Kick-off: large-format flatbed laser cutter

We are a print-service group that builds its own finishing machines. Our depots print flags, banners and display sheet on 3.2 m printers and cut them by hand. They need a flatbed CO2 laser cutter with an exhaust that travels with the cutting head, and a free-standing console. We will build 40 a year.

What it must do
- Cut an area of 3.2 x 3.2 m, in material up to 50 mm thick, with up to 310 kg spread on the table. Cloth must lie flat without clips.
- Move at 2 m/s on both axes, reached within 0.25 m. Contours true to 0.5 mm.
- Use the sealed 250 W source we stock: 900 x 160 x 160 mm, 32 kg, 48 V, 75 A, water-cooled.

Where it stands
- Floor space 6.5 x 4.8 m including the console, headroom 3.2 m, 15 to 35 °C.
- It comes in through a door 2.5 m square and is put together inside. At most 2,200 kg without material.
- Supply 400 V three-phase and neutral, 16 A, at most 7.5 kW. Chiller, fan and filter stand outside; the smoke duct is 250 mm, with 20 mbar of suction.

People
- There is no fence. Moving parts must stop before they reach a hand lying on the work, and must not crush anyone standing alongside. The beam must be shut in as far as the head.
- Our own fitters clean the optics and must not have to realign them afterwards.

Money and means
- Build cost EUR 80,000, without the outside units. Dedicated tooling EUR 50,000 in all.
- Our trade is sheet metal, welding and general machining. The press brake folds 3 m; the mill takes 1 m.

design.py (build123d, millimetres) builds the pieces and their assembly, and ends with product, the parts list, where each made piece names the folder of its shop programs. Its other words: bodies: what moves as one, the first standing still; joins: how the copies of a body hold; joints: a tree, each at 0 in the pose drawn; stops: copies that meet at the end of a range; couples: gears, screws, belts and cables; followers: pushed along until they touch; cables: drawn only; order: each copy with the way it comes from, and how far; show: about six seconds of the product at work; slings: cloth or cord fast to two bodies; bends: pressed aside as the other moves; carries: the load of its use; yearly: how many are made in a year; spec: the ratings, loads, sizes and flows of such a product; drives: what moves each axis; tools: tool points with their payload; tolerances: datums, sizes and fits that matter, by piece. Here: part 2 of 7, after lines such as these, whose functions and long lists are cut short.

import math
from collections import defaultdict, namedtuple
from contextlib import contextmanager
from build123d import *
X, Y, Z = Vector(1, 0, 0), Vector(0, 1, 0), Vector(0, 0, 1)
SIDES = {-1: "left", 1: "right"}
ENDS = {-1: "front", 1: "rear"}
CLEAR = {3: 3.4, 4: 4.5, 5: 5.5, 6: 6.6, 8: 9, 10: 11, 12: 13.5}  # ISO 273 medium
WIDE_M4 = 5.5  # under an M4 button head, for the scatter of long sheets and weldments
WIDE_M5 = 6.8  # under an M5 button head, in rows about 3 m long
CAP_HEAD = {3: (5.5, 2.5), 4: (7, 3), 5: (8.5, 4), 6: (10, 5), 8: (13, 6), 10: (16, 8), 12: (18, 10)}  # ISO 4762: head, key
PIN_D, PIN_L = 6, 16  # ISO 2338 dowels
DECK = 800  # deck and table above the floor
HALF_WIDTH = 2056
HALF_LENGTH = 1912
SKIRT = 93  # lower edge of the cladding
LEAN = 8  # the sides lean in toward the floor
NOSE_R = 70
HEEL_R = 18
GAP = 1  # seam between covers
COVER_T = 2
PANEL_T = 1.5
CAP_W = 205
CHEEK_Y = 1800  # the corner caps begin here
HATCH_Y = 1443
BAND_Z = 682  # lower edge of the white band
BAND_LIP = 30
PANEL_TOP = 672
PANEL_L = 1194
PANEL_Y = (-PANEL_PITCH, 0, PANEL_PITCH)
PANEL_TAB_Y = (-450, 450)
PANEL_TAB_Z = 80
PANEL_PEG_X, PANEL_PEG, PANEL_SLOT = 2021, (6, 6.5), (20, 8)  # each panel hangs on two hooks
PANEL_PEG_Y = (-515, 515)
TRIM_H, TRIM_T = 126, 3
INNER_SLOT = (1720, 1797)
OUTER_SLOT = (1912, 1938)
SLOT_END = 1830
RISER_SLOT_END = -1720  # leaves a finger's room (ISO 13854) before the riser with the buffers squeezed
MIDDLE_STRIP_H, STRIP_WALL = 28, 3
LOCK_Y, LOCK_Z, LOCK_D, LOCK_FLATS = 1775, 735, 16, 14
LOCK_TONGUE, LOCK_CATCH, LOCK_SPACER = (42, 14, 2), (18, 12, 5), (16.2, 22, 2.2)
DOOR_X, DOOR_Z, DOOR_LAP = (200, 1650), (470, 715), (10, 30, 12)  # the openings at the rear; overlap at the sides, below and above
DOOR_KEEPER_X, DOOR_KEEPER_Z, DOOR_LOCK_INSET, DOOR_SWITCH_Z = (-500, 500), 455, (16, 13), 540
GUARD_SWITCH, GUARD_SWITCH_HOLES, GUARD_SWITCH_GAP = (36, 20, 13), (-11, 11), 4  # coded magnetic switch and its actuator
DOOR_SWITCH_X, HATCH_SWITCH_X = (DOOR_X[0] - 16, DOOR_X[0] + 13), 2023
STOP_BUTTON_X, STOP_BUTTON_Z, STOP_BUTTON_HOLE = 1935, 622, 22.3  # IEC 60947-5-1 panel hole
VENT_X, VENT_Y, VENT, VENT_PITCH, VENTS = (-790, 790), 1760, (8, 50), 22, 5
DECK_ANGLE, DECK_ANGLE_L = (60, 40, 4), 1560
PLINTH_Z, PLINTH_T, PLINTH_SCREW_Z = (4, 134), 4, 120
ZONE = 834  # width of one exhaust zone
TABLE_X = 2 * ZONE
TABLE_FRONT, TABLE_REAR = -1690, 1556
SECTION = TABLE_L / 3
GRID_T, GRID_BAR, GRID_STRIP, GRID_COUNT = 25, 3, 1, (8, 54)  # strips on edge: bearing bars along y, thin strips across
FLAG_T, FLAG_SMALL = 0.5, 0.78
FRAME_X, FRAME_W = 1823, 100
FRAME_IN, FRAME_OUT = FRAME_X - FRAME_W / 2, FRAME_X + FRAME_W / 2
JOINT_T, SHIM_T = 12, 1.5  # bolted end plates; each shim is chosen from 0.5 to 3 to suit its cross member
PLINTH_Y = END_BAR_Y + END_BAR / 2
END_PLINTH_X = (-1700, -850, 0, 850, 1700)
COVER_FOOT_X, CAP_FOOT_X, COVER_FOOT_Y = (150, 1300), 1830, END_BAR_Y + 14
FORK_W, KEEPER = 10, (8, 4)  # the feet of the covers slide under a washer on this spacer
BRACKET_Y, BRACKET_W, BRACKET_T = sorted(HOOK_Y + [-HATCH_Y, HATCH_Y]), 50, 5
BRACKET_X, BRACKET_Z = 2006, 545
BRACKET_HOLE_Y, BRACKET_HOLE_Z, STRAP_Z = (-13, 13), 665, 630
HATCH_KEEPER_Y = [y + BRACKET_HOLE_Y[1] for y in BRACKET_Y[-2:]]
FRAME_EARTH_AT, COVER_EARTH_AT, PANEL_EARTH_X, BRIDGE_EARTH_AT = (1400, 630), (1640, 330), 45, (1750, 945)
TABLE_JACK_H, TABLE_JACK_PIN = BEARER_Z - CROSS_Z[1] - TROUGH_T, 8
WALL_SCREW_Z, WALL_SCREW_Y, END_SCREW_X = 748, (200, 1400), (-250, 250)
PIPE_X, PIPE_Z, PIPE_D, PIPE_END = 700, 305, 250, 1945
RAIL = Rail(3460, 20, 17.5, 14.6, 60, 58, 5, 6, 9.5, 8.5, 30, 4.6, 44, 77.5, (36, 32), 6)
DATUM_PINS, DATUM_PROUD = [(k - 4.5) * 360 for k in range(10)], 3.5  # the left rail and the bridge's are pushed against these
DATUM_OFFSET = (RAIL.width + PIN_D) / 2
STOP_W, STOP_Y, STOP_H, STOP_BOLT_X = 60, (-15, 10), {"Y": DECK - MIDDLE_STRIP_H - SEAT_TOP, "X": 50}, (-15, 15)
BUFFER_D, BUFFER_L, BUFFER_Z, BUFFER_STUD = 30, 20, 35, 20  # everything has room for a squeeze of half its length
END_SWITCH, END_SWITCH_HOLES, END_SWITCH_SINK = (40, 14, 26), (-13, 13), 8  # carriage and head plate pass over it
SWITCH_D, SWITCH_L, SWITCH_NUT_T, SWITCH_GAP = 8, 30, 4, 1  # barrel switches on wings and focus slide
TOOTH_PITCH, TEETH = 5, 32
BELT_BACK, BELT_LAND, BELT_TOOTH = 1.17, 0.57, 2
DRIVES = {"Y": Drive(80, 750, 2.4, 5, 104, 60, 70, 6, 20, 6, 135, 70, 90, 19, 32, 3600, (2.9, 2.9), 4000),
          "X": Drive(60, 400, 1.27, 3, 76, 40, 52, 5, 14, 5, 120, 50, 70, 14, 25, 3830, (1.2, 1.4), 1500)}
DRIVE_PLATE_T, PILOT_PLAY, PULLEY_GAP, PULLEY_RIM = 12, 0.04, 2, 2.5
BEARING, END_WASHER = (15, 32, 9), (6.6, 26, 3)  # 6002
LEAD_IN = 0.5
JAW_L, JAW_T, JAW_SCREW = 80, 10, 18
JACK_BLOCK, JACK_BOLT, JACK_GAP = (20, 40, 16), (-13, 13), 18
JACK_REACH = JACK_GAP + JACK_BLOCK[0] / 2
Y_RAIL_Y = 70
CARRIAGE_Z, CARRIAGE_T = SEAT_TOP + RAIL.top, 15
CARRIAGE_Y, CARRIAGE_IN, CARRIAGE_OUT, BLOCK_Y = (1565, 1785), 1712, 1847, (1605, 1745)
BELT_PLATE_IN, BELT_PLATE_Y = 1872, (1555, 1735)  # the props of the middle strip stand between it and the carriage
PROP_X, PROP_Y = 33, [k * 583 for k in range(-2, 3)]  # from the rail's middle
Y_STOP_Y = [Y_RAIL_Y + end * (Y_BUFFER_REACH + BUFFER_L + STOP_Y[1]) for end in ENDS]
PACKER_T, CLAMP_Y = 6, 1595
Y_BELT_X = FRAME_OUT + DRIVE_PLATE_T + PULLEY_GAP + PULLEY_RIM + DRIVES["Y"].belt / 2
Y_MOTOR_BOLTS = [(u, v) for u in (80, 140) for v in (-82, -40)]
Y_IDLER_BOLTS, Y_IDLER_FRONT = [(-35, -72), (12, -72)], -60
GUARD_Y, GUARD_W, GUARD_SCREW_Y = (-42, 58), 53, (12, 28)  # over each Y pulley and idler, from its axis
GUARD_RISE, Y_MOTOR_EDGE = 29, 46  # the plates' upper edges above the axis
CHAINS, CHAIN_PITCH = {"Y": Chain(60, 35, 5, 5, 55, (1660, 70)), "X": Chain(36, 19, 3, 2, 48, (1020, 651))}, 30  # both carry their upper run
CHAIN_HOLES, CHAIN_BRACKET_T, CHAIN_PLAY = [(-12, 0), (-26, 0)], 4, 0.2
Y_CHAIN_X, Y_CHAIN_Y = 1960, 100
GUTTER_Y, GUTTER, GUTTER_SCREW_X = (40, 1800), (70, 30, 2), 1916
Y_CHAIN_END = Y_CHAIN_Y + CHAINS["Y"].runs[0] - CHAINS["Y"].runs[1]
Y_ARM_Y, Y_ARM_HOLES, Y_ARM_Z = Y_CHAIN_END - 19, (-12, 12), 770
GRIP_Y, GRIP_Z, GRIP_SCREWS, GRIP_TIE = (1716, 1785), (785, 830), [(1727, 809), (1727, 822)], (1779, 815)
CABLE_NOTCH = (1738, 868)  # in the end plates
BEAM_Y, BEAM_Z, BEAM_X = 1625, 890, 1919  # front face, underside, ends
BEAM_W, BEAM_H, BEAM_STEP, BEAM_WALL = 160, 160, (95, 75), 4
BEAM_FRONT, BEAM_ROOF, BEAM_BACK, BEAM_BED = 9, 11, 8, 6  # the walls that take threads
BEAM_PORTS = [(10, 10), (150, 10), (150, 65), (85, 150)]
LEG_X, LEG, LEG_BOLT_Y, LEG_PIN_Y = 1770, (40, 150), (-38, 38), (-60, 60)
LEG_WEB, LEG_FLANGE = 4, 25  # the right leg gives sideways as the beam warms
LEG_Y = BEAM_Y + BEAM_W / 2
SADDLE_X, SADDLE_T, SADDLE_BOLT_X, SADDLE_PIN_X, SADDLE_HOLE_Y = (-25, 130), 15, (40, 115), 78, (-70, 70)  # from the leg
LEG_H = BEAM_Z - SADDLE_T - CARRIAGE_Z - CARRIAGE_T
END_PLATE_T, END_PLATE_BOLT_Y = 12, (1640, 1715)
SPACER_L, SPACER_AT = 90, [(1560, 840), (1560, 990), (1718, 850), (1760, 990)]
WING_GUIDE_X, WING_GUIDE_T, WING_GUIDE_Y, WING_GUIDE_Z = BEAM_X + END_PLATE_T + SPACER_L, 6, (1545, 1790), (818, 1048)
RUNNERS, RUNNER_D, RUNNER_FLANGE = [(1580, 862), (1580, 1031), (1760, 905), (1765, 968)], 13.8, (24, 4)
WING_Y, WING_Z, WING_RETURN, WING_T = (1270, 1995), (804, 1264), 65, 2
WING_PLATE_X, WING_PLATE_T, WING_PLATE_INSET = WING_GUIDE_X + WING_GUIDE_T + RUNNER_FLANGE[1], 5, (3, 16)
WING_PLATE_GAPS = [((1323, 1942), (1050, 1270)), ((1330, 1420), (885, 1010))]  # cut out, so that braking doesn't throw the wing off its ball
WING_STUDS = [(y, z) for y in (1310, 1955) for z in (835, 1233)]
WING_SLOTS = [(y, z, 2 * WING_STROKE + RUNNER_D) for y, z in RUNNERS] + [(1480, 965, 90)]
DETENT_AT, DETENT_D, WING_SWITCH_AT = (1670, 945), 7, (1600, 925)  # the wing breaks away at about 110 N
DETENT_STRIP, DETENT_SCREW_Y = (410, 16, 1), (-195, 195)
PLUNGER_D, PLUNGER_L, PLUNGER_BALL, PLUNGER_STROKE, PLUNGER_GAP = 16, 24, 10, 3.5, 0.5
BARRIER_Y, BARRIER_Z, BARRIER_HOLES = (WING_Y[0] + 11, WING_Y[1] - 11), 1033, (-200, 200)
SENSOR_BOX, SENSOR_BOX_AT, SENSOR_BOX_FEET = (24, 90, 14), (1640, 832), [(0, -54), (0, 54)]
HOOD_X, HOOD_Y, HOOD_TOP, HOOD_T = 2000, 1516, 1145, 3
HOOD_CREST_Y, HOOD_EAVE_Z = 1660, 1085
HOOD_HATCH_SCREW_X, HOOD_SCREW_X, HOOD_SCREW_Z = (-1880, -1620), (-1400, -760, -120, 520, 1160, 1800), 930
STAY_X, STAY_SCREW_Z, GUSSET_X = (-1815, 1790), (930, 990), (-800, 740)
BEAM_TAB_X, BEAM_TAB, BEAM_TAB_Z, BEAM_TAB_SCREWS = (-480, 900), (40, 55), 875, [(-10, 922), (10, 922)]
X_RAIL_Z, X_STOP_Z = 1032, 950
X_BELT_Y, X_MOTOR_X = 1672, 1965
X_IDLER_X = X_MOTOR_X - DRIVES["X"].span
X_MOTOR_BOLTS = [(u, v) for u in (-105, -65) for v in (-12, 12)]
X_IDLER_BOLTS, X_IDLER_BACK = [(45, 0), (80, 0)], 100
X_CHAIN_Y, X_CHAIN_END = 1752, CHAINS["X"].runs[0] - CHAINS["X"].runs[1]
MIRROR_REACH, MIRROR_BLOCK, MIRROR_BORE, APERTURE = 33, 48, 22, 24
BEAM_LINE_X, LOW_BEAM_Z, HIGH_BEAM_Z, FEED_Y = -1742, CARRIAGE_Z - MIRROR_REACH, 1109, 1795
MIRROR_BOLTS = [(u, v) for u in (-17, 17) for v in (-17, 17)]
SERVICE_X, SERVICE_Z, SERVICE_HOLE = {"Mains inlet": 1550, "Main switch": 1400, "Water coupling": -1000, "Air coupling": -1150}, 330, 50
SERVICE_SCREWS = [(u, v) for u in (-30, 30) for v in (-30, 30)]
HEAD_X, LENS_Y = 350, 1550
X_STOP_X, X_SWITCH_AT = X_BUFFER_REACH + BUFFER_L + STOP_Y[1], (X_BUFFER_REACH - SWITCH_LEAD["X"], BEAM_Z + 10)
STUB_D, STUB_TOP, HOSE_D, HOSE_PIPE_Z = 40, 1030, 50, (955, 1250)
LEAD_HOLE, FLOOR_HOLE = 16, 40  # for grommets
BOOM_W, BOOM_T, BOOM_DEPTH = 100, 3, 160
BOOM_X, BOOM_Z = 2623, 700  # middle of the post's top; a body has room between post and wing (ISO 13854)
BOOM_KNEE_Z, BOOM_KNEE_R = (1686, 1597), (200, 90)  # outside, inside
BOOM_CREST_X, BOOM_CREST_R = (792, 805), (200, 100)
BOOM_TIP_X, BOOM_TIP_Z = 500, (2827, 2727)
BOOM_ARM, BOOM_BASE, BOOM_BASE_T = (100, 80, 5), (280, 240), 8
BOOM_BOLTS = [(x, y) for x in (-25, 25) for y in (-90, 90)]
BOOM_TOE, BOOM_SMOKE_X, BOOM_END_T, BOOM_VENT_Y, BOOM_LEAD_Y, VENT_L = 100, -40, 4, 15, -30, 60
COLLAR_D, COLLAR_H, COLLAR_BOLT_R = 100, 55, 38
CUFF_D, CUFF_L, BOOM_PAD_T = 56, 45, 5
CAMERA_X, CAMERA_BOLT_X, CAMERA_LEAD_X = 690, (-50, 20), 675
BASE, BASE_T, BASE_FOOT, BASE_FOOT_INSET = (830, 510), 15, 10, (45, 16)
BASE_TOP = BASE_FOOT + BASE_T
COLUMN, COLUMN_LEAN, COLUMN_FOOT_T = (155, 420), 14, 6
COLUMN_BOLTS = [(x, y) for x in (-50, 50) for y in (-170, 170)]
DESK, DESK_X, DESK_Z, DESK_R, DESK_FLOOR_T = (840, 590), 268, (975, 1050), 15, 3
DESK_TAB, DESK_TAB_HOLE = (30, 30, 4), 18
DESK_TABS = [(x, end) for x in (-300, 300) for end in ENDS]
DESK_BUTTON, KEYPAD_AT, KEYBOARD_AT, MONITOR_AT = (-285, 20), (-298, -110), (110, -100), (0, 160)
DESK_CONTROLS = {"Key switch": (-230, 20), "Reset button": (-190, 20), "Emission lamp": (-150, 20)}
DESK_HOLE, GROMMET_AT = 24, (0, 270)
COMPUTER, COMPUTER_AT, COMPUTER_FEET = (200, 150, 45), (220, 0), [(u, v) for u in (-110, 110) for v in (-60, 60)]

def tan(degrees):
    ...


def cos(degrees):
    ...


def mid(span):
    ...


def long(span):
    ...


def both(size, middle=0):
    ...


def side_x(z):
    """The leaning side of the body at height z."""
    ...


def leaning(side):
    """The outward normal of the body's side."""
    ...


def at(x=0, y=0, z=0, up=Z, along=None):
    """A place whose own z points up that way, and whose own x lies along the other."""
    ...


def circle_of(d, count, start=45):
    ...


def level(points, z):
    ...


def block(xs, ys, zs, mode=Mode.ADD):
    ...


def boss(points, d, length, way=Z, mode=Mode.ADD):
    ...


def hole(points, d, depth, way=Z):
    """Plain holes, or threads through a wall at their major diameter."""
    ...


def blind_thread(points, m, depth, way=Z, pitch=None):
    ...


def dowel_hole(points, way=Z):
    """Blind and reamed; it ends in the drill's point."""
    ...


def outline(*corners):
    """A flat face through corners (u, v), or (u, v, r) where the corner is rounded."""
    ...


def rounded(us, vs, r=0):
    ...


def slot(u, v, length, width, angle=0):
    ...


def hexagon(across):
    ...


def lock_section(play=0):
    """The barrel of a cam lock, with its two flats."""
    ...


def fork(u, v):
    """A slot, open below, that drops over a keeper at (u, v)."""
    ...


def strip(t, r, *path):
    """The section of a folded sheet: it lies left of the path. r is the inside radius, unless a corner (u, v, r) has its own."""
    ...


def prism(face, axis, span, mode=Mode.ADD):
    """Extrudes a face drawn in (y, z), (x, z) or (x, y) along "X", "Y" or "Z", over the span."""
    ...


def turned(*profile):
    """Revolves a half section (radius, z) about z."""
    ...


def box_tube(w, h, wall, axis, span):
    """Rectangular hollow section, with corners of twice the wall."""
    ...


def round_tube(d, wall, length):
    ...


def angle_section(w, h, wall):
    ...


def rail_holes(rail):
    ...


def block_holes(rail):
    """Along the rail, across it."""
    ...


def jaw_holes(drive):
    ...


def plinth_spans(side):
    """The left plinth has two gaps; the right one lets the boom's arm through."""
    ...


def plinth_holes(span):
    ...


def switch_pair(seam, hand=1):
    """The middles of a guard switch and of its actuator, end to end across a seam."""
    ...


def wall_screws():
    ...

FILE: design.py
def make_table_grid():
    """Press-locked grating; its strips are drawn as one body"""
    size, lands = (ZONE - GAP, SECTION - GAP), (GRID_BAR, GRID_STRIP)
    pitches = [(length - land) / count for length, land, count in zip(size, lands, GRID_COUNT)]
    with BuildSketch() as window:
        Rectangle(*[pitch - land for pitch, land in zip(pitches, lands)])
    windows = [place * window.wire() for place in GridLocations(*pitches, *GRID_COUNT).local_locations]
    with BuildPart() as grid:
        extrude(Face(rounded(both(size[0]), both(size[1])).wire(), windows), GRID_T, dir=Z, clean=False)
    return grid.part


def make_table_jack():
    """Its stud holds the trough on the cross member; spindle and lock nut level the table to the head."""
    with BuildPart() as jack:
        turned((0, -8), (4, -8), (4, 0), (12, 0), (12, 4), (9, 4), (9, 80), (6, 80), (6, TABLE_JACK_H - 4), (12, TABLE_JACK_H - 4), (12, TABLE_JACK_H), (0, TABLE_JACK_H))
        prism(hexagon(19), "Z", (80, 90))
        boss([(0, 0, TABLE_JACK_H)], TABLE_JACK_PIN, 6)
    return jack.part


def make_flag(size=1):
    """A cut feather flag: the work on the table."""
    foot, luff, head, tip, hoist = [(size * x, size * y) for x, y in ((-690, 0), (-715, 850), (-610, 1900), (0, 2320), (0, 0))]
    with BuildPart() as flag:
        with BuildSketch():
            with BuildLine():
                Polyline(tip, hoist, foot, luff)
                RadiusArc(luff, head, size * 4200)
                RadiusArc(head, tip, size * 540)
            make_face()
        extrude(amount=FLAG_T)
    return flag.part


# ======== Cladding

def seam(gap):
    """The seam between end cover and corner cap, as (x, z) from the deck down."""
    nose, heel = DECK - NOSE_R, SKIRT + HEEL_R
    return [(side_x(level_of) - CAP_W + gap, z) for level_of, z in ((nose, DECK + 5), (nose, nose), (heel, heel), (heel, SKIRT - 5))]


def end_section(t, deck_edge):
    """Deck, nose, upright face and heel of an end cover; y from its outer face."""
    return strip(t, 0, (PLINTH_Y + PLINTH_T + GAP - HALF_LENGTH, SKIRT), (0, SKIRT, HEEL_R - t), (0, DECK, NOSE_R - t), (deck_edge - HALF_LENGTH, DECK))


def make_end_cover(end, side):
    """Half of one end, drawn facing +y. The front halves are butt-welded and ground flush: the brake is shorter than the machine is wide"""
    hand, middle = side * end, GAP / 2 * (end > 0)
    with BuildPart() as cover:
        prism(end_section(COVER_T, TABLE_REAR if end > 0 else -TABLE_FRONT), "X", (0, hand * HALF_WIDTH))
        prism(outline(*[(hand * x, z) for x, z in seam(-GAP) + [(middle, SKIRT - 5), (middle, DECK + 5)]]), "Y", (-400, 10), Mode.INTERSECT)
        if end < 0 and side < 0:
            block([hand * x for x in INNER_SLOT], (-400, -RISER_SLOT_END - HALF_LENGTH), (DECK - 5, DECK), Mode.SUBTRACT)
        if end > 0:
            block((side * TABLE_X, side * HALF_WIDTH), (-400, SLOT_END - HALF_LENGTH), (DECK - 5, DECK), Mode.SUBTRACT)
            for k in range(VENTS):
                prism(slot(VENT_X[side > 0] + (k - VENTS // 2) * VENT_PITCH, VENT_Y - HALF_LENGTH, VENT[1], VENT[0], 90), "Z", (DECK - 5, DECK), Mode.SUBTRACT)
            units = [x for x in SERVICE_X.values() if side * x > 0]
            prism(rounded([side * x for x in DOOR_X], DOOR_Z, 6), "Y", (-COVER_T, 0), Mode.SUBTRACT)
            hole([(side * mid(DOOR_X) + x, 0, DOOR_KEEPER_Z) for x in DOOR_KEEPER_X], CLEAR[5], COVER_T, -Y)
            hole([(side * DOOR_SWITCH_X[0], 0, DOOR_SWITCH_Z + z) for z in GUARD_SWITCH_HOLES], CLEAR[4], COVER_T, -Y)
            hole([(x, 0, SERVICE_Z) for x in units], SERVICE_HOLE, COVER_T, -Y)
            hole([(x + u, 0, SERVICE_Z + v) for x in units for u, v in SERVICE_SCREWS], CLEAR[4], COVER_T, -Y)
        if end > 0 and side > 0:
            hole([(PIPE_X, 0, PIPE_Z)], PIPE_D + 4, COVER_T, -Y)
            hole([(COVER_EARTH_AT[0], 0, COVER_EARTH_AT[1])], CLEAR[5], COVER_T, -Y)
    return cover.part


DOOR_LOCKS = [(side * (long(DOOR_X) / 2 - DOOR_LOCK_INSET[0]), DOOR_Z[1] - DOOR_LOCK_INSET[1]) for side in SIDES]


def make_service_door():
    """Stands on two keepers; unlocked, it tilts out and lifts off. The left one is turned over"""
    with BuildPart() as door:
        prism(rounded(both(long(DOOR_X) + 2 * DOOR_LAP[0]), (DOOR_Z[0] - DOOR_LAP[1], DOOR_Z[1] + DOOR_LAP[2]), 8), "Y", both(COVER_T))
        for x in DOOR_KEEPER_X:
            prism(fork(x, DOOR_KEEPER_Z), "Y", both(COVER_T), Mode.SUBTRACT)
        for spot in DOOR_LOCKS:
            prism(Pos(*spot) * lock_section(0.3), "Y", both(COVER_T), Mode.SUBTRACT)
        hole([(DOOR_SWITCH_X[1] - mid(DOOR_X), -COVER_T / 2, DOOR_SWITCH_Z + z) for z in GUARD_SWITCH_HOLES], CLEAR[4], COVER_T, Y)
    return door.part


def make_deck_angle():
    """Stiffens the cover along the table; y points down"""
    with BuildPart() as angle:
        prism(angle_section(*DECK_ANGLE), "X", both(DECK_ANGLE_L))
        hole([(x + u, DECK - COVER_T - WALL_SCREW_Z, 0) for x in both(ZONE) for u in END_SCREW_X], 4, DECK_ANGLE[2])
    return angle.part


def make_cover_foot():
    """A fork with a flared mouth, so that no screw has to be reached inside the cover"""
    reach, half = HALF_LENGTH - COVER_T - COVER_FOOT_Y, FORK_W / 2
    prong = [(half, 10 - reach, 4), (half, -reach - 10), (half + 6, -reach - 20)]
    with BuildPart() as foot:
        prism(strip(3, 3, (-reach - 20, 0), (0, 0), (0, 45)), "X", both(50))
        prism(outline(*prong, *[(-x, *rest) for x, *rest in prong[::-1]]), "Z", (0, 3), Mode.SUBTRACT)
    return foot.part


def make_corner_cap(side, end):
    """Drawn facing +y, with x from the stop button."""
    hand = side * end
    rim = [(side_x(z) - PANEL_T / cos(LEAN), z) for z in (SKIRT - 5, DECK + 5)]
    slot_end = SLOT_END if end > 0 else -TABLE_FRONT
    with BuildPart() as cap:
        prism(end_section(PANEL_T, min(slot_end, CHEEK_Y)), "X", both(500))
        prism(outline(*[(hand * (x - STOP_BUTTON_X), z) for x, z in seam(0) + rim]), "Y", (-400, 10), Mode.INTERSECT)
        slot_side = hand * (OUTER_SLOT[1] - STOP_BUTTON_X)
        block((slot_side, -end * hand * 300), (-400, max(slot_end, CHEEK_Y) - HALF_LENGTH), (DECK - 5, DECK), Mode.SUBTRACT)
        hole([(0, 0, STOP_BUTTON_Z)], STOP_BUTTON_HOLE, PANEL_T, -Y)
    return cap.part


def make_cheek():
    height, width = (DECK - SKIRT) / cos(LEAN), HALF_LENGTH - CHEEK_Y
    with BuildPart() as cheek:
        prism(outline((0, 0), (0, -height), (width, -height, HEEL_R), (width, 0, NOSE_R)), "Z", both(PANEL_T))
    return cheek.part


def make_lock_catch():
    """On the cheek, over the lock's tongue, so that a locked hatch can't be lifted"""
    with BuildPart() as catch:
        block(both(LOCK_CATCH[0]), both(LOCK_CATCH[2]), (-LOCK_CATCH[1], 0))
    return catch.part


def make_cap_strap():
    with BuildPart() as strap:
        block((-9, HALF_LENGTH - PANEL_T - HATCH_KEEPER_Y[1]), both(30), both(3))
        hole([(0, 0, -1.5)], CLEAR[5], 3)
    return strap.part


BAND_LIP_X = BRACKET_X + COVER_T - HALF_WIDTH


def band(span, switches):
    """The white band along the deck's edge, from its outer corner, with the holes of its guard switches or actuator."""
    slot_side, drop = OUTER_SLOT[1] - HALF_WIDTH, BAND_Z - DECK
    prism(strip(COVER_T, 4, (BAND_LIP_X, drop - BAND_LIP), (BAND_LIP_X, drop), (side_x(BAND_Z) - HALF_WIDTH, drop), (0, 0, 6), (slot_side, 0), (slot_side, -20)), "Y", span)
    hole([(HATCH_SWITCH_X - HALF_WIDTH, y + v, drop) for y in switches for v in GUARD_SWITCH_HOLES], CLEAR[4], COVER_T)


def band_screws():
    return [y + v for y in BRACKET_Y for v in BRACKET_HOLE_Y if abs(y + v) < HATCH_Y]


def make_outer_strip():
    with BuildPart() as outer:
        band(both(2 * HATCH_Y - GAP), [switch_pair(HATCH_Y, end)[0] for end in ENDS])
        hole([(BAND_LIP_X, y, BRACKET_HOLE_Z - DECK) for y in band_screws()], WIDE_M5, COVER_T, -X)
    return outer.part


def make_lock_hatch(hand):
    """Its lip stands on two keepers; unlocked, it lifts off. hand turns it end for end."""
    with BuildPart() as hatch:
        band((hand * (HATCH_Y + GAP / 2), hand * (CHEEK_Y - GAP)), switch_pair(HATCH_Y, hand)[1:])
        for y in HATCH_KEEPER_Y:
            prism(fork(hand * y, BRACKET_HOLE_Z - DECK), "X", (BAND_LIP_X - COVER_T, BAND_LIP_X), Mode.SUBTRACT)
        extrude(at(side_x(LOCK_Z) - HALF_WIDTH, hand * LOCK_Y, LOCK_Z - DECK, leaning(1), Y) * lock_section(0.3), -COVER_T, mode=Mode.SUBTRACT)
    return hatch.part


INNER_STRIP_SECTION = [(0, 0), (INNER_SLOT[0] - TABLE_X, 0), (INNER_SLOT[0] - TABLE_X, -15), (INNER_SLOT[0] - TABLE_X - STRIP_WALL, -15),
                       (INNER_SLOT[0] - TABLE_X - STRIP_WALL, -STRIP_WALL), (2 * STRIP_WALL, -STRIP_WALL), (2 * STRIP_WALL, -62), (0, -62)]


def make_inner_strip(side):
    with BuildPart() as inner:
        prism(outline(*[(side * x, z) for x, z in INNER_STRIP_SECTION]), "Y", (TABLE_FRONT, SLOT_END))
        hole([(0, y, WALL_SCREW_Z - DECK) for y in wall_screws()], 4, 2 * STRIP_WALL, side * X)
    return inner.part


def make_middle_strip():
    """Covers the rail; its web lies on five props, and the stop blocks hold its ends."""
    across = (INNER_SLOT[1] - FRAME_X, OUTER_SLOT[0] - FRAME_X)
    ends, length = [(x, y - Y_RAIL_Y) for x in STOP_BOLT_X for y in Y_STOP_Y], both(SLOT_END - TABLE_FRONT)
    with BuildPart() as middle:
        prism(rounded(across, (0, MIDDLE_STRIP_H), 2), "Y", length)
        for cell in ((across[0] + STRIP_WALL, PROP_X - STRIP_WALL / 2), (PROP_X + STRIP_WALL / 2, across[1] - STRIP_WALL)):
            prism(rounded(cell, (STRIP_WALL, MIDDLE_STRIP_H - STRIP_WALL), 1), "Y", length, Mode.SUBTRACT)
        hole(level(ends, 0), CLEAR[6], STRIP_WALL)
        hole(level(ends, MIDDLE_STRIP_H), 11, STRIP_WALL, -Z)
    return middle.part


def panel_x(z):
    """The side panel's face, behind its trim."""
    return side_x(z) - TRIM_T / cos(LEAN)


def make_side_panel():
    """x from the plinth; its top flange hangs on two hooks, and two screws below only lock it."""
    x0, foot = FRAME_OUT + PLINTH_T, SKIRT + 2
    top, heel = (panel_x(PANEL_TOP) - x0, PANEL_TOP), (panel_x(foot) - x0, foot)
    with BuildPart() as panel:
        prism(strip(PANEL_T, 2, (8, foot), heel, top, (BRACKET_X + 7 - x0, PANEL_TOP)), "Y", both(PANEL_L))
        for y in PANEL_TAB_Y:
            prism(strip(PANEL_T, 2, (PANEL_T, PANEL_TAB_Z - 10), (PANEL_T, foot), (20, foot)), "Y", both(60, y))
        hole([(0, y, PANEL_TAB_Z) for y in PANEL_TAB_Y], WIDE_M4, PANEL_T, X)
        hole([(PANEL_EARTH_X, 0, foot)], CLEAR[5], PANEL_T)
        for y in PANEL_PEG_Y:
            prism(rounded(both(PANEL_SLOT[1], PANEL_PEG_X - x0), both(PANEL_SLOT[0], y), 1), "Z", (PANEL_TOP - PANEL_T, PANEL_TOP), Mode.SUBTRACT)
    return panel.part


def make_panel_trim():
    """A glossy acrylic strip, bonded to the matt panel."""
    with BuildPart() as trim:
        block(both(PANEL_L), (-TRIM_H, 0), (0, TRIM_T))
    return trim.part


def make_side_plinth(side, part):
    span = plinth_spans(side)[part]
    tabs = [y + v for y in PANEL_Y for v in PANEL_TAB_Y if span[0] < y + v < span[1]]
    with BuildPart() as plinth:
        block(both(PLINTH_T), both(long(span)), PLINTH_Z)
        hole([(-PLINTH_T / 2, y - mid(span), PLINTH_SCREW_Z) for y in plinth_holes(span)], CLEAR[5], PLINTH_T, X)
        hole([(-PLINTH_T / 2, y - mid(span), PANEL_TAB_Z) for y in tabs], 4, PLINTH_T, X)
    return plinth.part


def make_end_plinth():
    with BuildPart() as plinth:
        block(both(2 * FRAME_OUT), both(PLINTH_T), PLINTH_Z)
        hole([(x, -PLINTH_T / 2, PLINTH_SCREW_Z) for x in END_PLINTH_X], WIDE_M5, PLINTH_T, Y)
    return plinth.part


# ======== Boom

def boom_line(k):
    """The outer (0) or inner (1) edge of the boom from the post's top to the tip, as (x, z, r); x from the post's top."""
    out = (1 - 2 * k) * BOOM_DEPTH / 2
    x, z = out * cos(LEAN), -out * cos(90 - LEAN)
    knee = BOOM_KNEE_Z[k] - BOOM_Z
    return [(x, z), (x + (knee - z) * tan(LEAN), knee, BOOM_KNEE_R[k]), (BOOM_CREST_X[k] - BOOM_X, BOOM_TIP_Z[k] - BOOM_Z, BOOM_CREST_R[k]), (BOOM_TIP_X - BOOM_X, BOOM_TIP_Z[k] - BOOM_Z)]


def make_boom_side():
    with BuildPart() as plate:
        prism(outline(*boom_line(0), *boom_line(1)[::-1]), "Y", both(BOOM_T))
    return plate.part


def tip_holes(d, depth):
    """For the smoke, the camera's lead and the screws of collar and camera; x from the hose"""
    hole([(0, 0, 0)], HOSE_D + 2, depth)
    hole([(CAMERA_LEAD_X - BOOM_TIP_X, 0, 0)], LEAD_HOLE, depth)
    hole(level(circle_of(2 * COLLAR_BOLT_R, 3, 0), 0) + [(CAMERA_X - BOOM_TIP_X + x, 0, 0) for x in CAMERA_BOLT_X], d, depth)


def make_boom_strap(k, upper):
    """Each edge is two straps, butt-welded on the slope and ground flush"""
    start, knee, crest, tip = [(x, z, r[0] - BOOM_T * (1 - k)) if r else (x, z) for x, z, *r in boom_line(k)]
    splice = (crest[0] + (knee[0] - crest[0]) / 6, crest[1] + (knee[1] - crest[1]) / 6)
    path = [splice, crest, tip] if upper else [start, knee, splice]
    inside = BOOM_W - 2 * BOOM_T
    with BuildPart() as strap:
        prism(strip(BOOM_T, 0, *path[::1 - 2 * k]), "Y", both(inside))
        if upper:
            way = Z if k else -Z
            boss([(tip[0], 0, tip[1])], inside, BOOM_T, way)
            if k:
                with Locations((tip[0], 0, tip[1])):
                    tip_holes(CLEAR[5], BOOM_T)
    return strap.part


def make_boom_pad():
    """Lies inside the tip and takes the threads of collar and camera"""
    end = CAMERA_X + CAMERA_BOLT_X[1] + 15 - BOOM_TIP_X
    with BuildPart() as pad:
        prism(outline((-44, -44, 40), (end, -44, 4), (end, 44, 4), (-44, 44, 40)), "Z", (0, BOOM_PAD_T))
        tip_holes(5, BOOM_PAD_T)
    return pad.part


def make_boom_nose():
    with BuildPart() as nose:
        round_tube(BOOM_W, BOOM_T, -long(BOOM_TIP_Z))
        block((0, BOOM_W), both(BOOM_W), (0, -long(BOOM_TIP_Z)), Mode.SUBTRACT)
    return nose.part


BOOM_ARM_TOP = BOOM_BASE_T + BOOM_ARM[1]
BOOM_POST_L = (BOOM_Z - BOOM_ARM_TOP) / cos(LEAN)
BOOM_FOOT_X = BOOM_X - (BOOM_Z - BOOM_ARM_TOP) * tan(LEAN)


def make_boom_post():
    """Drawn upright; its foot is mitred to the lean"""
    reach = BOOM_DEPTH
    with BuildPart() as post:
        box_tube(BOOM_DEPTH, BOOM_W, 4, "Z", (-20, BOOM_POST_L))
        prism(outline((-reach, -reach * tan(LEAN)), (reach, reach * tan(LEAN)), (reach, -50), (-reach, -50)), "Y", both(BOOM_W), Mode.SUBTRACT)
    return post.part


def make_boom_vent():
    with BuildPart() as vent:
        round_tube(HOSE_D, 2, VENT_L)
    return vent.part


def make_boom_arm():
    """Carries the boom, and leads its smoke under the machine."""
    with BuildPart() as arm:
        box_tube(*BOOM_ARM, "X", (FRAME_IN - BOOM_FOOT_X, BOOM_TOE))
        hole([(0, 0, BOOM_ARM[1] / 2)], LEAD_HOLE, BOOM_ARM[2], -Z)  # for the camera's lead
        hole([(BOOM_SMOKE_X, 0, BOOM_ARM[1] / 2)], HOSE_D - 4, BOOM_ARM[2], -Z)
    return arm.part


def make_boom_arm_end():
    with BuildPart() as plate:
        prism(rounded(both(BOOM_ARM[0]), both(BOOM_ARM[1]), 2 * BOOM_ARM[2]), "X", (-BOOM_END_T, 0))
        hole([(0, BOOM_VENT_Y, 0)], HOSE_D - 4, BOOM_END_T, -X)
        hole([(0, BOOM_LEAD_Y, 0)], LEAD_HOLE, BOOM_END_T, -X)
    return plate.part


def make_boom_base():
    with BuildPart() as base:
        prism(rounded(both(BOOM_BASE[0]), both(BOOM_BASE[1]), 20), "Z", (0, BOOM_BASE_T))
    return base.part


def make_boom_flange():
    with BuildPart() as flange:
        prism(rounded(both(90), both(230), 8), "Z", (0, JOINT_T))
        hole(level(BOOM_BOLTS, 0), 10, JOINT_T)
    return flange.part


COLLAR_BORE = CUFF_D + 0.2
COLLAR_PROFILE = [(COLLAR_BORE / 2, 0), (COLLAR_D / 2 - 4, 0), (COLLAR_D / 2, 4), (COLLAR_D / 2, COLLAR_H), (COLLAR_BORE / 2, COLLAR_H)]


def make_hose_collar():
    with BuildPart() as collar:
        turned(*COLLAR_PROFILE)
        hole(level(circle_of(2 * COLLAR_BOLT_R, 3, 0), 0), CLEAR[5], COLLAR_H)
        hole([(0, COLLAR_D / 2, COLLAR_H / 2)], 6, COLLAR_D / 2, -Y)
    return collar.part


# ======== Console

COLUMN_L = (DESK_Z[0] - BASE_TOP) / cos(COLUMN_LEAN)
COLUMN_TOP_X = (DESK_Z[0] - BASE_TOP) * tan(COLUMN_LEAN)
DESK_TAB_Y = DESK[1] / 2 - PANEL_T


def make_console_base():
    with BuildPart() as base:
        prism(rounded(both(BASE[0]), both(BASE[1]), 40), "Z", (0, BASE_T))
        hole(level(COLUMN_BOLTS, 0), CLEAR[6], BASE_T)
        hole([(0, 0, 0)], FLOOR_HOLE, BASE_T)
    return base.part


def make_column():
    """Drawn upright; the ends of its narrow sides are cut to the lean."""
    x, y, slope = COLUMN[0] / 2, COLUMN[1] / 2, tan(COLUMN_LEAN)
    bend = 2 + PANEL_T - x
    with BuildPart() as column:
        prism(strip(PANEL_T, 2, (x, y), (-x, y), (-x, -y), (x, -y)), "Z", (-50, COLUMN_L + 50))
        prism(outline((-x, bend * slope), (bend, bend * slope), (x, x * slope), (x, COLUMN_L + x * slope), (bend, COLUMN_L - x * slope), (-x, COLUMN_L - x * slope)), "Y", both(COLUMN[1]), Mode.INTERSECT)
    return column.part


def make_column_back():
    with BuildPart() as back:
        block((-PANEL_T, 0), both(COLUMN[1] - 2 * PANEL_T), (0, COLUMN_L - PANEL_T * tan(COLUMN_LEAN)))
    return back.part


def make_column_foot():
    with BuildPart() as foot:
        prism(rounded(both(COLUMN[0] - 3), both(COLUMN[1] - 2 * PANEL_T), 4), "Z", (0, COLUMN_FOOT_T))
        hole(level(COLUMN_BOLTS, 0), 6, COLUMN_FOOT_T)
        hole([(0, 0, 0)], FLOOR_HOLE + 4, COLUMN_FOOT_T)
    return foot.part


def make_desk_floor():
    with BuildPart() as floor:
        prism(rounded(both(DESK[0] - 4), both(DESK[1] - 4), DESK_R), "Z", (0, DESK_FLOOR_T))
        hole([(x, end * (DESK_TAB_Y - DESK_TAB_HOLE), 0) for x, end in DESK_TABS], WIDE_M4, DESK_FLOOR_T)
        hole([(COMPUTER_AT[0] + u, COMPUTER_AT[1] + v, 0) for u, v in COMPUTER_FEET], 3, DESK_FLOOR_T)
        hole([(COLUMN_TOP_X - DESK_X, 0, 0)], FLOOR_HOLE, DESK_FLOOR_T)
    return floor.part


def make_desk_rim():
    x, y = DESK[0] / 2, DESK[1] / 2
    with BuildPart() as rim:
        prism(strip(PANEL_T, DESK_R - PANEL_T, (-0.25, y), (-x, y), (-x, -y), (x, -y), (x, y), (0.25, y)), "Z", (0, long(DESK_Z) - COVER_T))
    return rim.part


def make_desk_top():
    with BuildPart() as top:
        prism(rounded(both(DESK[0]), both(DESK[1]), DESK_R), "Z", (-COVER_T, 0))
        hole(level([DESK_BUTTON, *DESK_CONTROLS.values()], 0), STOP_BUTTON_HOLE, COVER_T, -Z)
        hole([(*KEYPAD_AT, 0), (*GROMMET_AT, 0)], DESK_HOLE, COVER_T, -Z)
    return top.part


def make_desk_tab():
    with BuildPart() as tab:
        prism(angle_section(*DESK_TAB), "X", both(40))
        hole([(0, DESK_TAB_HOLE, 0)], 4, DESK_TAB[2])
    return tab.part


# ======== Axes: stops, drive plates, clamps

def make_stop_block(axis):
    """Carries a buffer that faces +y; y from its screws."""
    with BuildPart() as stop:
        block(both(STOP_W), STOP_Y, (0, STOP_H[axis]))
        hole([(x, 0, 0) for x in STOP_BOLT_X], CLEAR[6], STOP_H[axis])
        hole([(0, STOP_Y[1], BUFFER_Z)], 8, long(STOP_Y), -Y)
    return stop.part


def gearbox_seat(drive):
    hole([(0, 0, 0)], drive.pilot + PILOT_PLAY, DRIVE_PLATE_T)
    hole(level(circle_of(drive.circle, 4), 0), CLEAR[drive.bolt], DRIVE_PLATE_T)
    sink = CAP_HEAD[drive.bolt][0] + 1
    if drive.circle - sink < drive.pilot:
        sink += 2  # it opens into the seat, so it is wide enough to leave a blunt edge
    hole(level(circle_of(drive.circle, 4), DRIVE_PLATE_T), sink, drive.bolt + 0.5, -Z)


def make_y_motor_plate(side):
    """z is the shaft."""
    edge = Y_MOTOR_EDGE
    corners = [(-edge, edge, 12), (edge, edge, 12), (80, 8, 12), (160, 8, 8), (160, -100, 8), (40, -100, 12), (-edge, -edge, 12)]
    with BuildPart() as plate:
        prism(outline(*[(side * u, v, r) for u, v, r in corners]), "Z", (0, DRIVE_PLATE_T))
        gearbox_seat(DRIVES["Y"])
        hole([(side * u, v, 0) for u, v in Y_MOTOR_BOLTS], CLEAR[8], DRIVE_PLATE_T)
        blind_thread([(side * u, edge, DRIVE_PLATE_T / 2) for u in GUARD_SCREW_Y], 4, 8, -Y)
    return plate.part


def make_x_motor_plate():
    with BuildPart() as plate:
        prism(rounded((-120, 32), both(72), 6), "Z", (0, DRIVE_PLATE_T))
        gearbox_seat(DRIVES["X"])
        hole(level(X_MOTOR_BOLTS, 0), CLEAR[6], DRIVE_PLATE_T)
    return plate.part


def make_idler_plate(axis):
    """Slides on its slots when the jack screw tightens the belt."""
    if axis == "Y":
        face, bolts = outline((-18, GUARD_RISE, 8), (35, GUARD_RISE, 4), (35, -92, 6), (Y_IDLER_FRONT, -92, 6), (Y_IDLER_FRONT, -45, 8)), Y_IDLER_BOLTS
    else:
        face, bolts = rounded((-20, X_IDLER_BACK), both(40), 6), X_IDLER_BOLTS
    with BuildPart() as plate:
        prism(face, "Z", (0, DRIVE_PLATE_T))
        hole([(0, 0, 0)], 8, DRIVE_PLATE_T)
        for u, v in bolts:
            prism(slot(u, v, 22, CLEAR[8]), "Z", (0, DRIVE_PLATE_T), Mode.SUBTRACT)
        if axis == "Y":
            blind_thread([(u, GUARD_RISE, DRIVE_PLATE_T / 2) for u in GUARD_SCREW_Y], 4, 8, -Y)
    return plate.part


def make_nip_guard():
    """Keeps fingers in the outer slot from a Y pulley or idler; x from its screws."""
    with BuildPart() as guard:
        prism(rounded((-DRIVE_PLATE_T / 2, GUARD_W - DRIVE_PLATE_T / 2), GUARD_Y, 4), "Z", both(PANEL_T))
        hole([(0, y, -PANEL_T / 2) for y in GUARD_SCREW_Y], CLEAR[4], PANEL_T)
    return guard.part


def pulley_width(drive):
    return drive.belt + 2 * PULLEY_RIM


def stud_profile(drive):
    """Journal for two 6002 bearings; it ends short of them so that the washer clamps the inner ring."""
    r, top = BEARING[0] / 2, PULLEY_GAP + pulley_width(drive) - 0.2
    return [(4.25, 0), (10, 0), (10, PULLEY_GAP), (r, PULLEY_GAP), (r, top - 0.5), (r - 0.5, top), (4.25, top)]


def make_idler_stud(axis):
    with BuildPart() as stud:
        turned(*stud_profile(DRIVES[axis]))
    return stud.part


def make_jack_block():
    with BuildPart() as jack:
        block(both(JACK_BLOCK[0]), both(JACK_BLOCK[1]), (0, JACK_BLOCK[2]))
        hole([(0, y, 0) for y in JACK_BOLT], CLEAR[6], JACK_BLOCK[2])
        hole([(-JACK_BLOCK[0] / 2, 0, JACK_BLOCK[2] / 2)], 8, JACK_BLOCK[0], X)
    return jack.part


def make_belt_jaw(axis):
    """Takes eight teeth of each end of the HTD 5M belt; its face is z = 0."""
    drive, land = DRIVES[axis], BELT_BACK + BELT_LAND
    with BuildPart() as jaw:
        block(both(JAW_L), both(drive.belt + 20), (-JAW_T, 0))
        block(both(JAW_L), both(drive.belt + 4), (-land, 0), Mode.SUBTRACT)
        for x in range(TOOTH_PITCH - JAW_L // 2, JAW_L // 2, TOOTH_PITCH):
            prism(slot(x, 0, drive.belt + 3.6, 3.4, 90), "Z", (-land - BELT_TOOTH - 0.2, 0), Mode.SUBTRACT)
        for x in both(JAW_L):
            block(both(3.4, x), both(drive.belt + 4), (-land - BELT_TOOTH - 0.2, 0), Mode.SUBTRACT)
        hole(level(jaw_holes(drive), 0), CLEAR[4], JAW_T, -Z)
    return jaw.part


def make_belt_packer():
    with BuildPart() as packer:
        prism(rounded(both(JAW_L), both(DRIVES["Y"].belt + 20), 2), "Z", (0, PACKER_T))
        hole(level(jaw_holes(DRIVES["Y"]), 0), CLEAR[4], PACKER_T)
    return packer.part


def make_carriage_plate(side):
    """x from the rail, y from the beam's front face; the left one carries the second mirror and the riser."""
    own = lambda points, z=0: [(side * (x - FRAME_X), y - BEAM_Y, z) for x, y in points]
    front, rear = CARRIAGE_Y
    corners = [(CARRIAGE_IN, rear, 6), (CARRIAGE_OUT, rear, 3), (CARRIAGE_OUT, front, 3)]
    corners += [(FRAME_IN, front, 6), (FRAME_IN, LENS_Y - 26, 6), (CARRIAGE_IN, LENS_Y - 26, 6)] if side < 0 else [(CARRIAGE_IN, front, 6)]
    bolts = [(FRAME_X + v, y + u) for y in BLOCK_Y for u, v in block_holes(RAIL)]
    with BuildPart() as plate:
        prism(outline(*[(side * (x - FRAME_X), y - BEAM_Y, r) for x, y, r in corners]), "Z", (0, CARRIAGE_T))
        hole(own(bolts), CLEAR[5], CARRIAGE_T)
        hole(own(bolts, CARRIAGE_T), 9.5, 6, -Z)
        hole(own([(LEG_X, LEG_Y + y) for y in LEG_BOLT_Y]), CLEAR[8], CARRIAGE_T)
        hole(own([(LEG_X, LEG_Y + y) for y in LEG_PIN_Y]), PIN_D, CARRIAGE_T)
        if side < 0:
            hole(own([(-BEAM_LINE_X, LENS_Y)]), APERTURE, CARRIAGE_T)
            hole(own([(u - BEAM_LINE_X, LENS_Y + v) for u, v in MIRROR_BOLTS]), CLEAR[4], CARRIAGE_T)
    return plate.part


def make_belt_plate():
    """Reaches from the end plate to the belt; x from that plate, y from the beam's front face. The left one is turned over."""
    front, rear = BELT_PLATE_Y
    corners = [(BELT_PLATE_IN, rear, 6), (BEAM_X, rear, 0), (BEAM_X, BEAM_Y - 6, 6), (OUTER_SLOT[1], BEAM_Y - 6, 3), (OUTER_SLOT[1], front, 4), (BELT_PLATE_IN, front, 6)]
    with BuildPart() as plate:
        prism(outline(*[(x - BEAM_X, y - BEAM_Y, r) for x, y, r in corners]), "Z", both(CARRIAGE_T))
        hole([(Y_BELT_X + v - BEAM_X, CLAMP_Y + u - BEAM_Y, -CARRIAGE_T / 2) for u, v in jaw_holes(DRIVES["Y"])], 4, CARRIAGE_T)
        blind_thread([(0, y - BEAM_Y, 0) for y in END_PLATE_BOLT_Y], 8, 20, -X)
    return plate.part


def make_gutter():
    """Guides the Y chain's lower run and holds its fixed end; x from the chain's middle."""
    (width, height, wall), toe = GUTTER, GUTTER_SCREW_X - Y_CHAIN_X - 8
    half = width / 2
    with BuildPart() as gutter:
        prism(outline((toe, 0), (half, 0), (half, height), (half - wall, height), (half - wall, wall), (wall - half, wall), (wall - half, height), (-half, height), (-half, wall), (toe, wall)), "Y", GUTTER_Y)
        hole([(GUTTER_SCREW_X - Y_CHAIN_X, y, 0) for y in BRACKET_Y if y > 0], CLEAR[5], wall)
        hole([(v, Y_CHAIN_Y + u, 0) for u, v in CHAIN_HOLES], CLEAR[4], wall)
    return gutter.part


CHAIN_FLOOR = {"Y": BRACKET_Z + BRACKET_T + GUTTER[2], "X": BEAM_Z + BEAM_STEP[1]}

CHAIN_ARM_Z = {axis: CHAIN_FLOOR[axis] + chain.height + 2 * chain.radius + CHAIN_PLAY + CHAIN_BRACKET_T for axis, chain in CHAINS.items()}


def make_y_chain_arm():
    drop, reach = CHAIN_ARM_Z["Y"] - Y_ARM_Z, Y_CHAIN_X - BEAM_X - END_PLATE_T
    with BuildPart() as arm:
        prism(strip(3, 3, (0, 8), (0, drop), (reach + 20, drop)), "Y", both(40))
        hole([(0, y, 0) for y in Y_ARM_HOLES], CLEAR[5], 3, X)
        hole([(reach + v, Y_CHAIN_END + u - Y_ARM_Y, drop) for u, v in CHAIN_HOLES], CLEAR[4], 3)
    return arm.part


def make_cable_clamp():
    """One on each face of the right end plate, over its notch: between them the cables pass the outer slot without rubbing. Drawn in (y, z) from the rear screw."""
    own = lambda span, k: [value - GRIP_TIE[k] for value in span]
    with BuildPart() as cheek:
        prism(rounded(own(GRIP_Y, 0), own(GRIP_Z, 1), 4), "Z", (0, PANEL_T))
        hole([(y - GRIP_TIE[0], z - GRIP_TIE[1], 0) for y, z in GRIP_SCREWS + [GRIP_TIE]], CLEAR[4], PANEL_T)
    return cheek.part


# ======== Bridge

BEAM_SECTION = [(0, 0), (BEAM_W, 0), (BEAM_W, BEAM_STEP[1]), BEAM_STEP, (BEAM_STEP[0], BEAM_H), (0, BEAM_H)]
BEAM_CELLS = [[(BEAM_FRONT, 28), (32, BEAM_WALL), (91, BEAM_WALL), (91, 130), (73, BEAM_H - BEAM_ROOF), (BEAM_FRONT, BEAM_H - BEAM_ROOF)],
              [(95, BEAM_WALL), (128, BEAM_WALL), (BEAM_W - BEAM_BACK, 28), (BEAM_W - BEAM_BACK, 51), (137, 66), (137, BEAM_STEP[1] - BEAM_BED), (95, BEAM_STEP[1] - BEAM_BED)]]


def make_bridge_beam():
    """Two cells; the step behind is the bed of the energy chain. y from the front face, z from the underside.
    The rail lies on the bare face of a precision extrusion, masked from the paint; it is too long for the mill to skim"""
    under = lambda xs, ys: [(side * (LEG_X + x), BEAM_W / 2 + y, 0) for side in SIDES for x in xs for y in ys]
    front = lambda points: [(x, 0, z - BEAM_Z) for x, z in points]
    top = lambda x0, points: [(x0 + u, X_BELT_Y - BEAM_Y + v, BEAM_H) for u, v in points]
    jack_x = X_IDLER_BACK + JACK_REACH
    with BuildPart() as beam:
        prism(outline(*BEAM_SECTION), "X", both(2 * BEAM_X))
        for cell in BEAM_CELLS:
            prism(outline(*cell), "X", both(2 * BEAM_X), Mode.SUBTRACT)
        hole(front([(x, X_RAIL_Z) for x in rail_holes(RAIL)]), RAIL.screw, BEAM_FRONT, Y)
        hole(front([(side * X_STOP_X, X_STOP_Z + v) for side in SIDES for v in STOP_BOLT_X]), 6, BEAM_FRONT, Y)
        hole(front([(x + 18, z) for x in STAY_X + GUSSET_X for z in STAY_SCREW_Z] + [(x + u, z) for x in BEAM_TAB_X for u, z in BEAM_TAB_SCREWS]), 5, BEAM_FRONT, Y)
        hole(top(X_MOTOR_X, X_MOTOR_BOLTS) + top(X_IDLER_X, [(jack_x, v) for v in JACK_BOLT]), 6, BEAM_ROOF, -Z)
        hole(top(X_IDLER_X, X_IDLER_BOLTS), 8, BEAM_ROOF, -Z)
        hole(front([(x, X_RAIL_Z - DATUM_OFFSET) for x in DATUM_PINS]), PIN_D, BEAM_FRONT, Y)
        blind_thread(front([(side * X_SWITCH_AT[0] + u, X_SWITCH_AT[1]) for side in SIDES for u in END_SWITCH_HOLES]), 4, 9, Y)
        hole(under([0], LEG_BOLT_Y), CAP_HEAD[8][0] + 2, BEAM_WALL)
        dowel_hole(under([SADDLE_PIN_X], SADDLE_HOLE_Y))
        blind_thread(under(SADDLE_BOLT_X, SADDLE_HOLE_Y), 8, 17)
        hole([(u, X_CHAIN_Y - BEAM_Y + v, BEAM_STEP[1]) for u, v in CHAIN_HOLES], 4, BEAM_BED, -Z)
        hole([(x, BEAM_W, HOOD_SCREW_Z - BEAM_Z) for x in HOOD_HATCH_SCREW_X + HOOD_SCREW_X], 5, BEAM_BACK, -Y)
        for side in SIDES:
            blind_thread([(side * BEAM_X, y, z) for y, z in BEAM_PORTS], 8, 22, -side * X)
    return beam.part


def make_leg(web=None):
    """Screwed and dowelled to carriage and saddle; the right one is thinned to a web, and is the bridge's floating side."""
    with BuildPart() as leg:
        block(both(LEG[0]), both(LEG[1]), (0, LEG_H))
        for side in SIDES if web else ():
            block((side * web / 2, side * LEG[0]), both(LEG[1]), (LEG_FLANGE, LEG_H - LEG_FLANGE), Mode.SUBTRACT)
        for z, way in ((0, Z), (LEG_H, -Z)):
            blind_thread([(0, y, z) for y in LEG_BOLT_Y], 8, 17, way)
            dowel_hole([(0, y, z) for y in LEG_PIN_Y], way)
    return leg.part


def make_saddle():
    """Between leg and beam; x outward from the leg"""
    with BuildPart() as saddle:
        prism(rounded(SADDLE_X, both(BEAM_W), 6), "Z", (0, SADDLE_T))
        hole([(0, y, 0) for y in LEG_BOLT_Y] + [(x, y, 0) for x in SADDLE_BOLT_X for y in SADDLE_HOLE_Y], CLEAR[8], SADDLE_T)
        hole([(0, y, 0) for y in LEG_PIN_Y] + [(SADDLE_PIN_X, y, 0) for y in SADDLE_HOLE_Y], PIN_D, SADDLE_T)
    return saddle.part


def make_end_plate():
    """Drawn in (y, z) from the beam's lower front corner."""
    own = lambda points: [(y - BEAM_Y, z - BEAM_Z, 0) for y, z in points]
    foot, neck, reach = CARRIAGE_Z - BEAM_Z, DECK + 22 - BEAM_Z, SPACER_AT[0][0] - 18 - BEAM_Y
    notch_y, notch_z = CABLE_NOTCH[0] - BEAM_Y, CABLE_NOTCH[1] - BEAM_Z
    with BuildPart() as plate:
        prism(outline((0, foot, 3), (notch_y, foot, 3), (notch_y, notch_z, 8), (BEAM_W, notch_z, 3), (BEAM_W, 110, 12), (BEAM_STEP[0] + 5, BEAM_H, 6), (0, BEAM_H, 12), (reach, 120, 12), (reach, neck, 10), (0, neck, 10)), "Z", both(END_PLATE_T))
        with Locations((0, 0, -END_PLATE_T / 2)):
            hole(level(BEAM_PORTS, 0) + own([(y, CARRIAGE_Z + CARRIAGE_T / 2) for y in END_PLATE_BOLT_Y]), CLEAR[8], END_PLATE_T)
            hole(own(SPACER_AT), 6, END_PLATE_T)
            hole(own(GRIP_SCREWS), CLEAR[4], END_PLATE_T)
            hole(own([(Y_ARM_Y + y, Y_ARM_Z) for y in Y_ARM_HOLES] + [BRIDGE_EARTH_AT]), 5, END_PLATE_T)
    return plate.part


def make_wing():
    y = long(WING_Y) / 2
    with BuildPart() as wing:
        prism(strip(WING_T, 12, (-WING_RETURN, -y), (0, -y), (0, y), (-WING_RETURN, y)), "Z", both(long(WING_Z)))
        hole([(0, u - mid(WING_Y), v - mid(WING_Z)) for u, v in WING_STUDS], 7.1, WING_T, -X)
    return wing.part


def make_wing_plate():
    """Slides on four runners when the wing meets someone; a sprung ball keeps it in the middle."""
    own = lambda points: [(y - mid(WING_Y), z - mid(WING_Z), -WING_PLATE_T / 2) for y, z in points]
    with BuildPart() as plate:
        prism(rounded(both(long(WING_Y) - 2 * WING_PLATE_INSET[0]), both(long(WING_Z) - 2 * WING_PLATE_INSET[1]), 3), "Z", both(WING_PLATE_T))
        for ys, zs in WING_PLATE_GAPS:
            prism(rounded([y - mid(WING_Y) for y in ys], [z - mid(WING_Z) for z in zs], 8), "Z", both(WING_PLATE_T), Mode.SUBTRACT)
        for y, z, length in WING_SLOTS:
            prism(slot(y - mid(WING_Y), z - mid(WING_Z), length, RUNNER_D + 0.4), "Z", both(WING_PLATE_T), Mode.SUBTRACT)
        hole(own([DETENT_AT]), DETENT_D, WING_PLATE_T)
        hole(own([(DETENT_AT[0] + y, DETENT_AT[1]) for y in DETENT_SCREW_Y]), 4, WING_PLATE_T)
        hole(own([WING_SWITCH_AT]), 5, WING_PLATE_T)
        hole(own(WING_STUDS), CLEAR[5], WING_PLATE_T)
        hole(own([(y, BARRIER_Z + z) for y in BARRIER_Y for z in BARRIER_HOLES]), CLEAR[4], WING_PLATE_T)
    return plate.part


def make_detent_strip():
    """Hard, so that the edge on which the ball sits stays sharp; the ball runs on it over the wing's whole stroke"""
    length, width, t = DETENT_STRIP
    with BuildPart() as track:
        prism(rounded(both(length), both(width), 3), "Z", both(t))
        hole([(0, 0, -t / 2)], DETENT_D, t)
        hole([(y, 0, -t / 2) for y in DETENT_SCREW_Y], CLEAR[4], t)
    return track.part


def make_wing_guide():
    """Fast on the bridge; it carries the wing's runners, detent and switch"""
    own = lambda points: [(y - mid(WING_GUIDE_Y), z - mid(WING_GUIDE_Z), -WING_GUIDE_T / 2) for y, z in points]
    with BuildPart() as guide:
        prism(rounded(both(long(WING_GUIDE_Y)), both(long(WING_GUIDE_Z)), 8), "Z", both(WING_GUIDE_T))
        hole(own(SPACER_AT), CLEAR[6], WING_GUIDE_T)
        hole(own(RUNNERS), 6, WING_GUIDE_T)
        hole(own([DETENT_AT]), PLUNGER_D, WING_GUIDE_T)
        hole(own([WING_SWITCH_AT]), SWITCH_D, WING_GUIDE_T)
        hole(own([(SENSOR_BOX_AT[0] + v, SENSOR_BOX_AT[1]) for _, v in SENSOR_BOX_FEET]), 4, WING_GUIDE_T)
    return guide.part


RUNNER_L = RUNNER_FLANGE[1] + WING_PLATE_T + 0.4
RUNNER_PROFILE = [(CLEAR[6] / 2, 0), (RUNNER_FLANGE[0] / 2, 0), (RUNNER_FLANGE[0] / 2, RUNNER_FLANGE[1]), (RUNNER_D / 2, RUNNER_FLANGE[1]), (RUNNER_D / 2, RUNNER_L - LEAD_IN), (RUNNER_D / 2 - LEAD_IN, RUNNER_L), (CLEAR[6] / 2, RUNNER_L)]


def make_wing_runner():
    with BuildPart() as runner:
        turned(*RUNNER_PROFILE)
    return runner.part


HOOD_BACK = BEAM_Y + BEAM_W + HOOD_T - HOOD_Y
HOOD_PATH = [(HOOD_BACK, HOOD_EAVE_Z - HOOD_TOP, 12), (HOOD_CREST_Y - HOOD_Y, 0, 40), (0, 0, 22)]
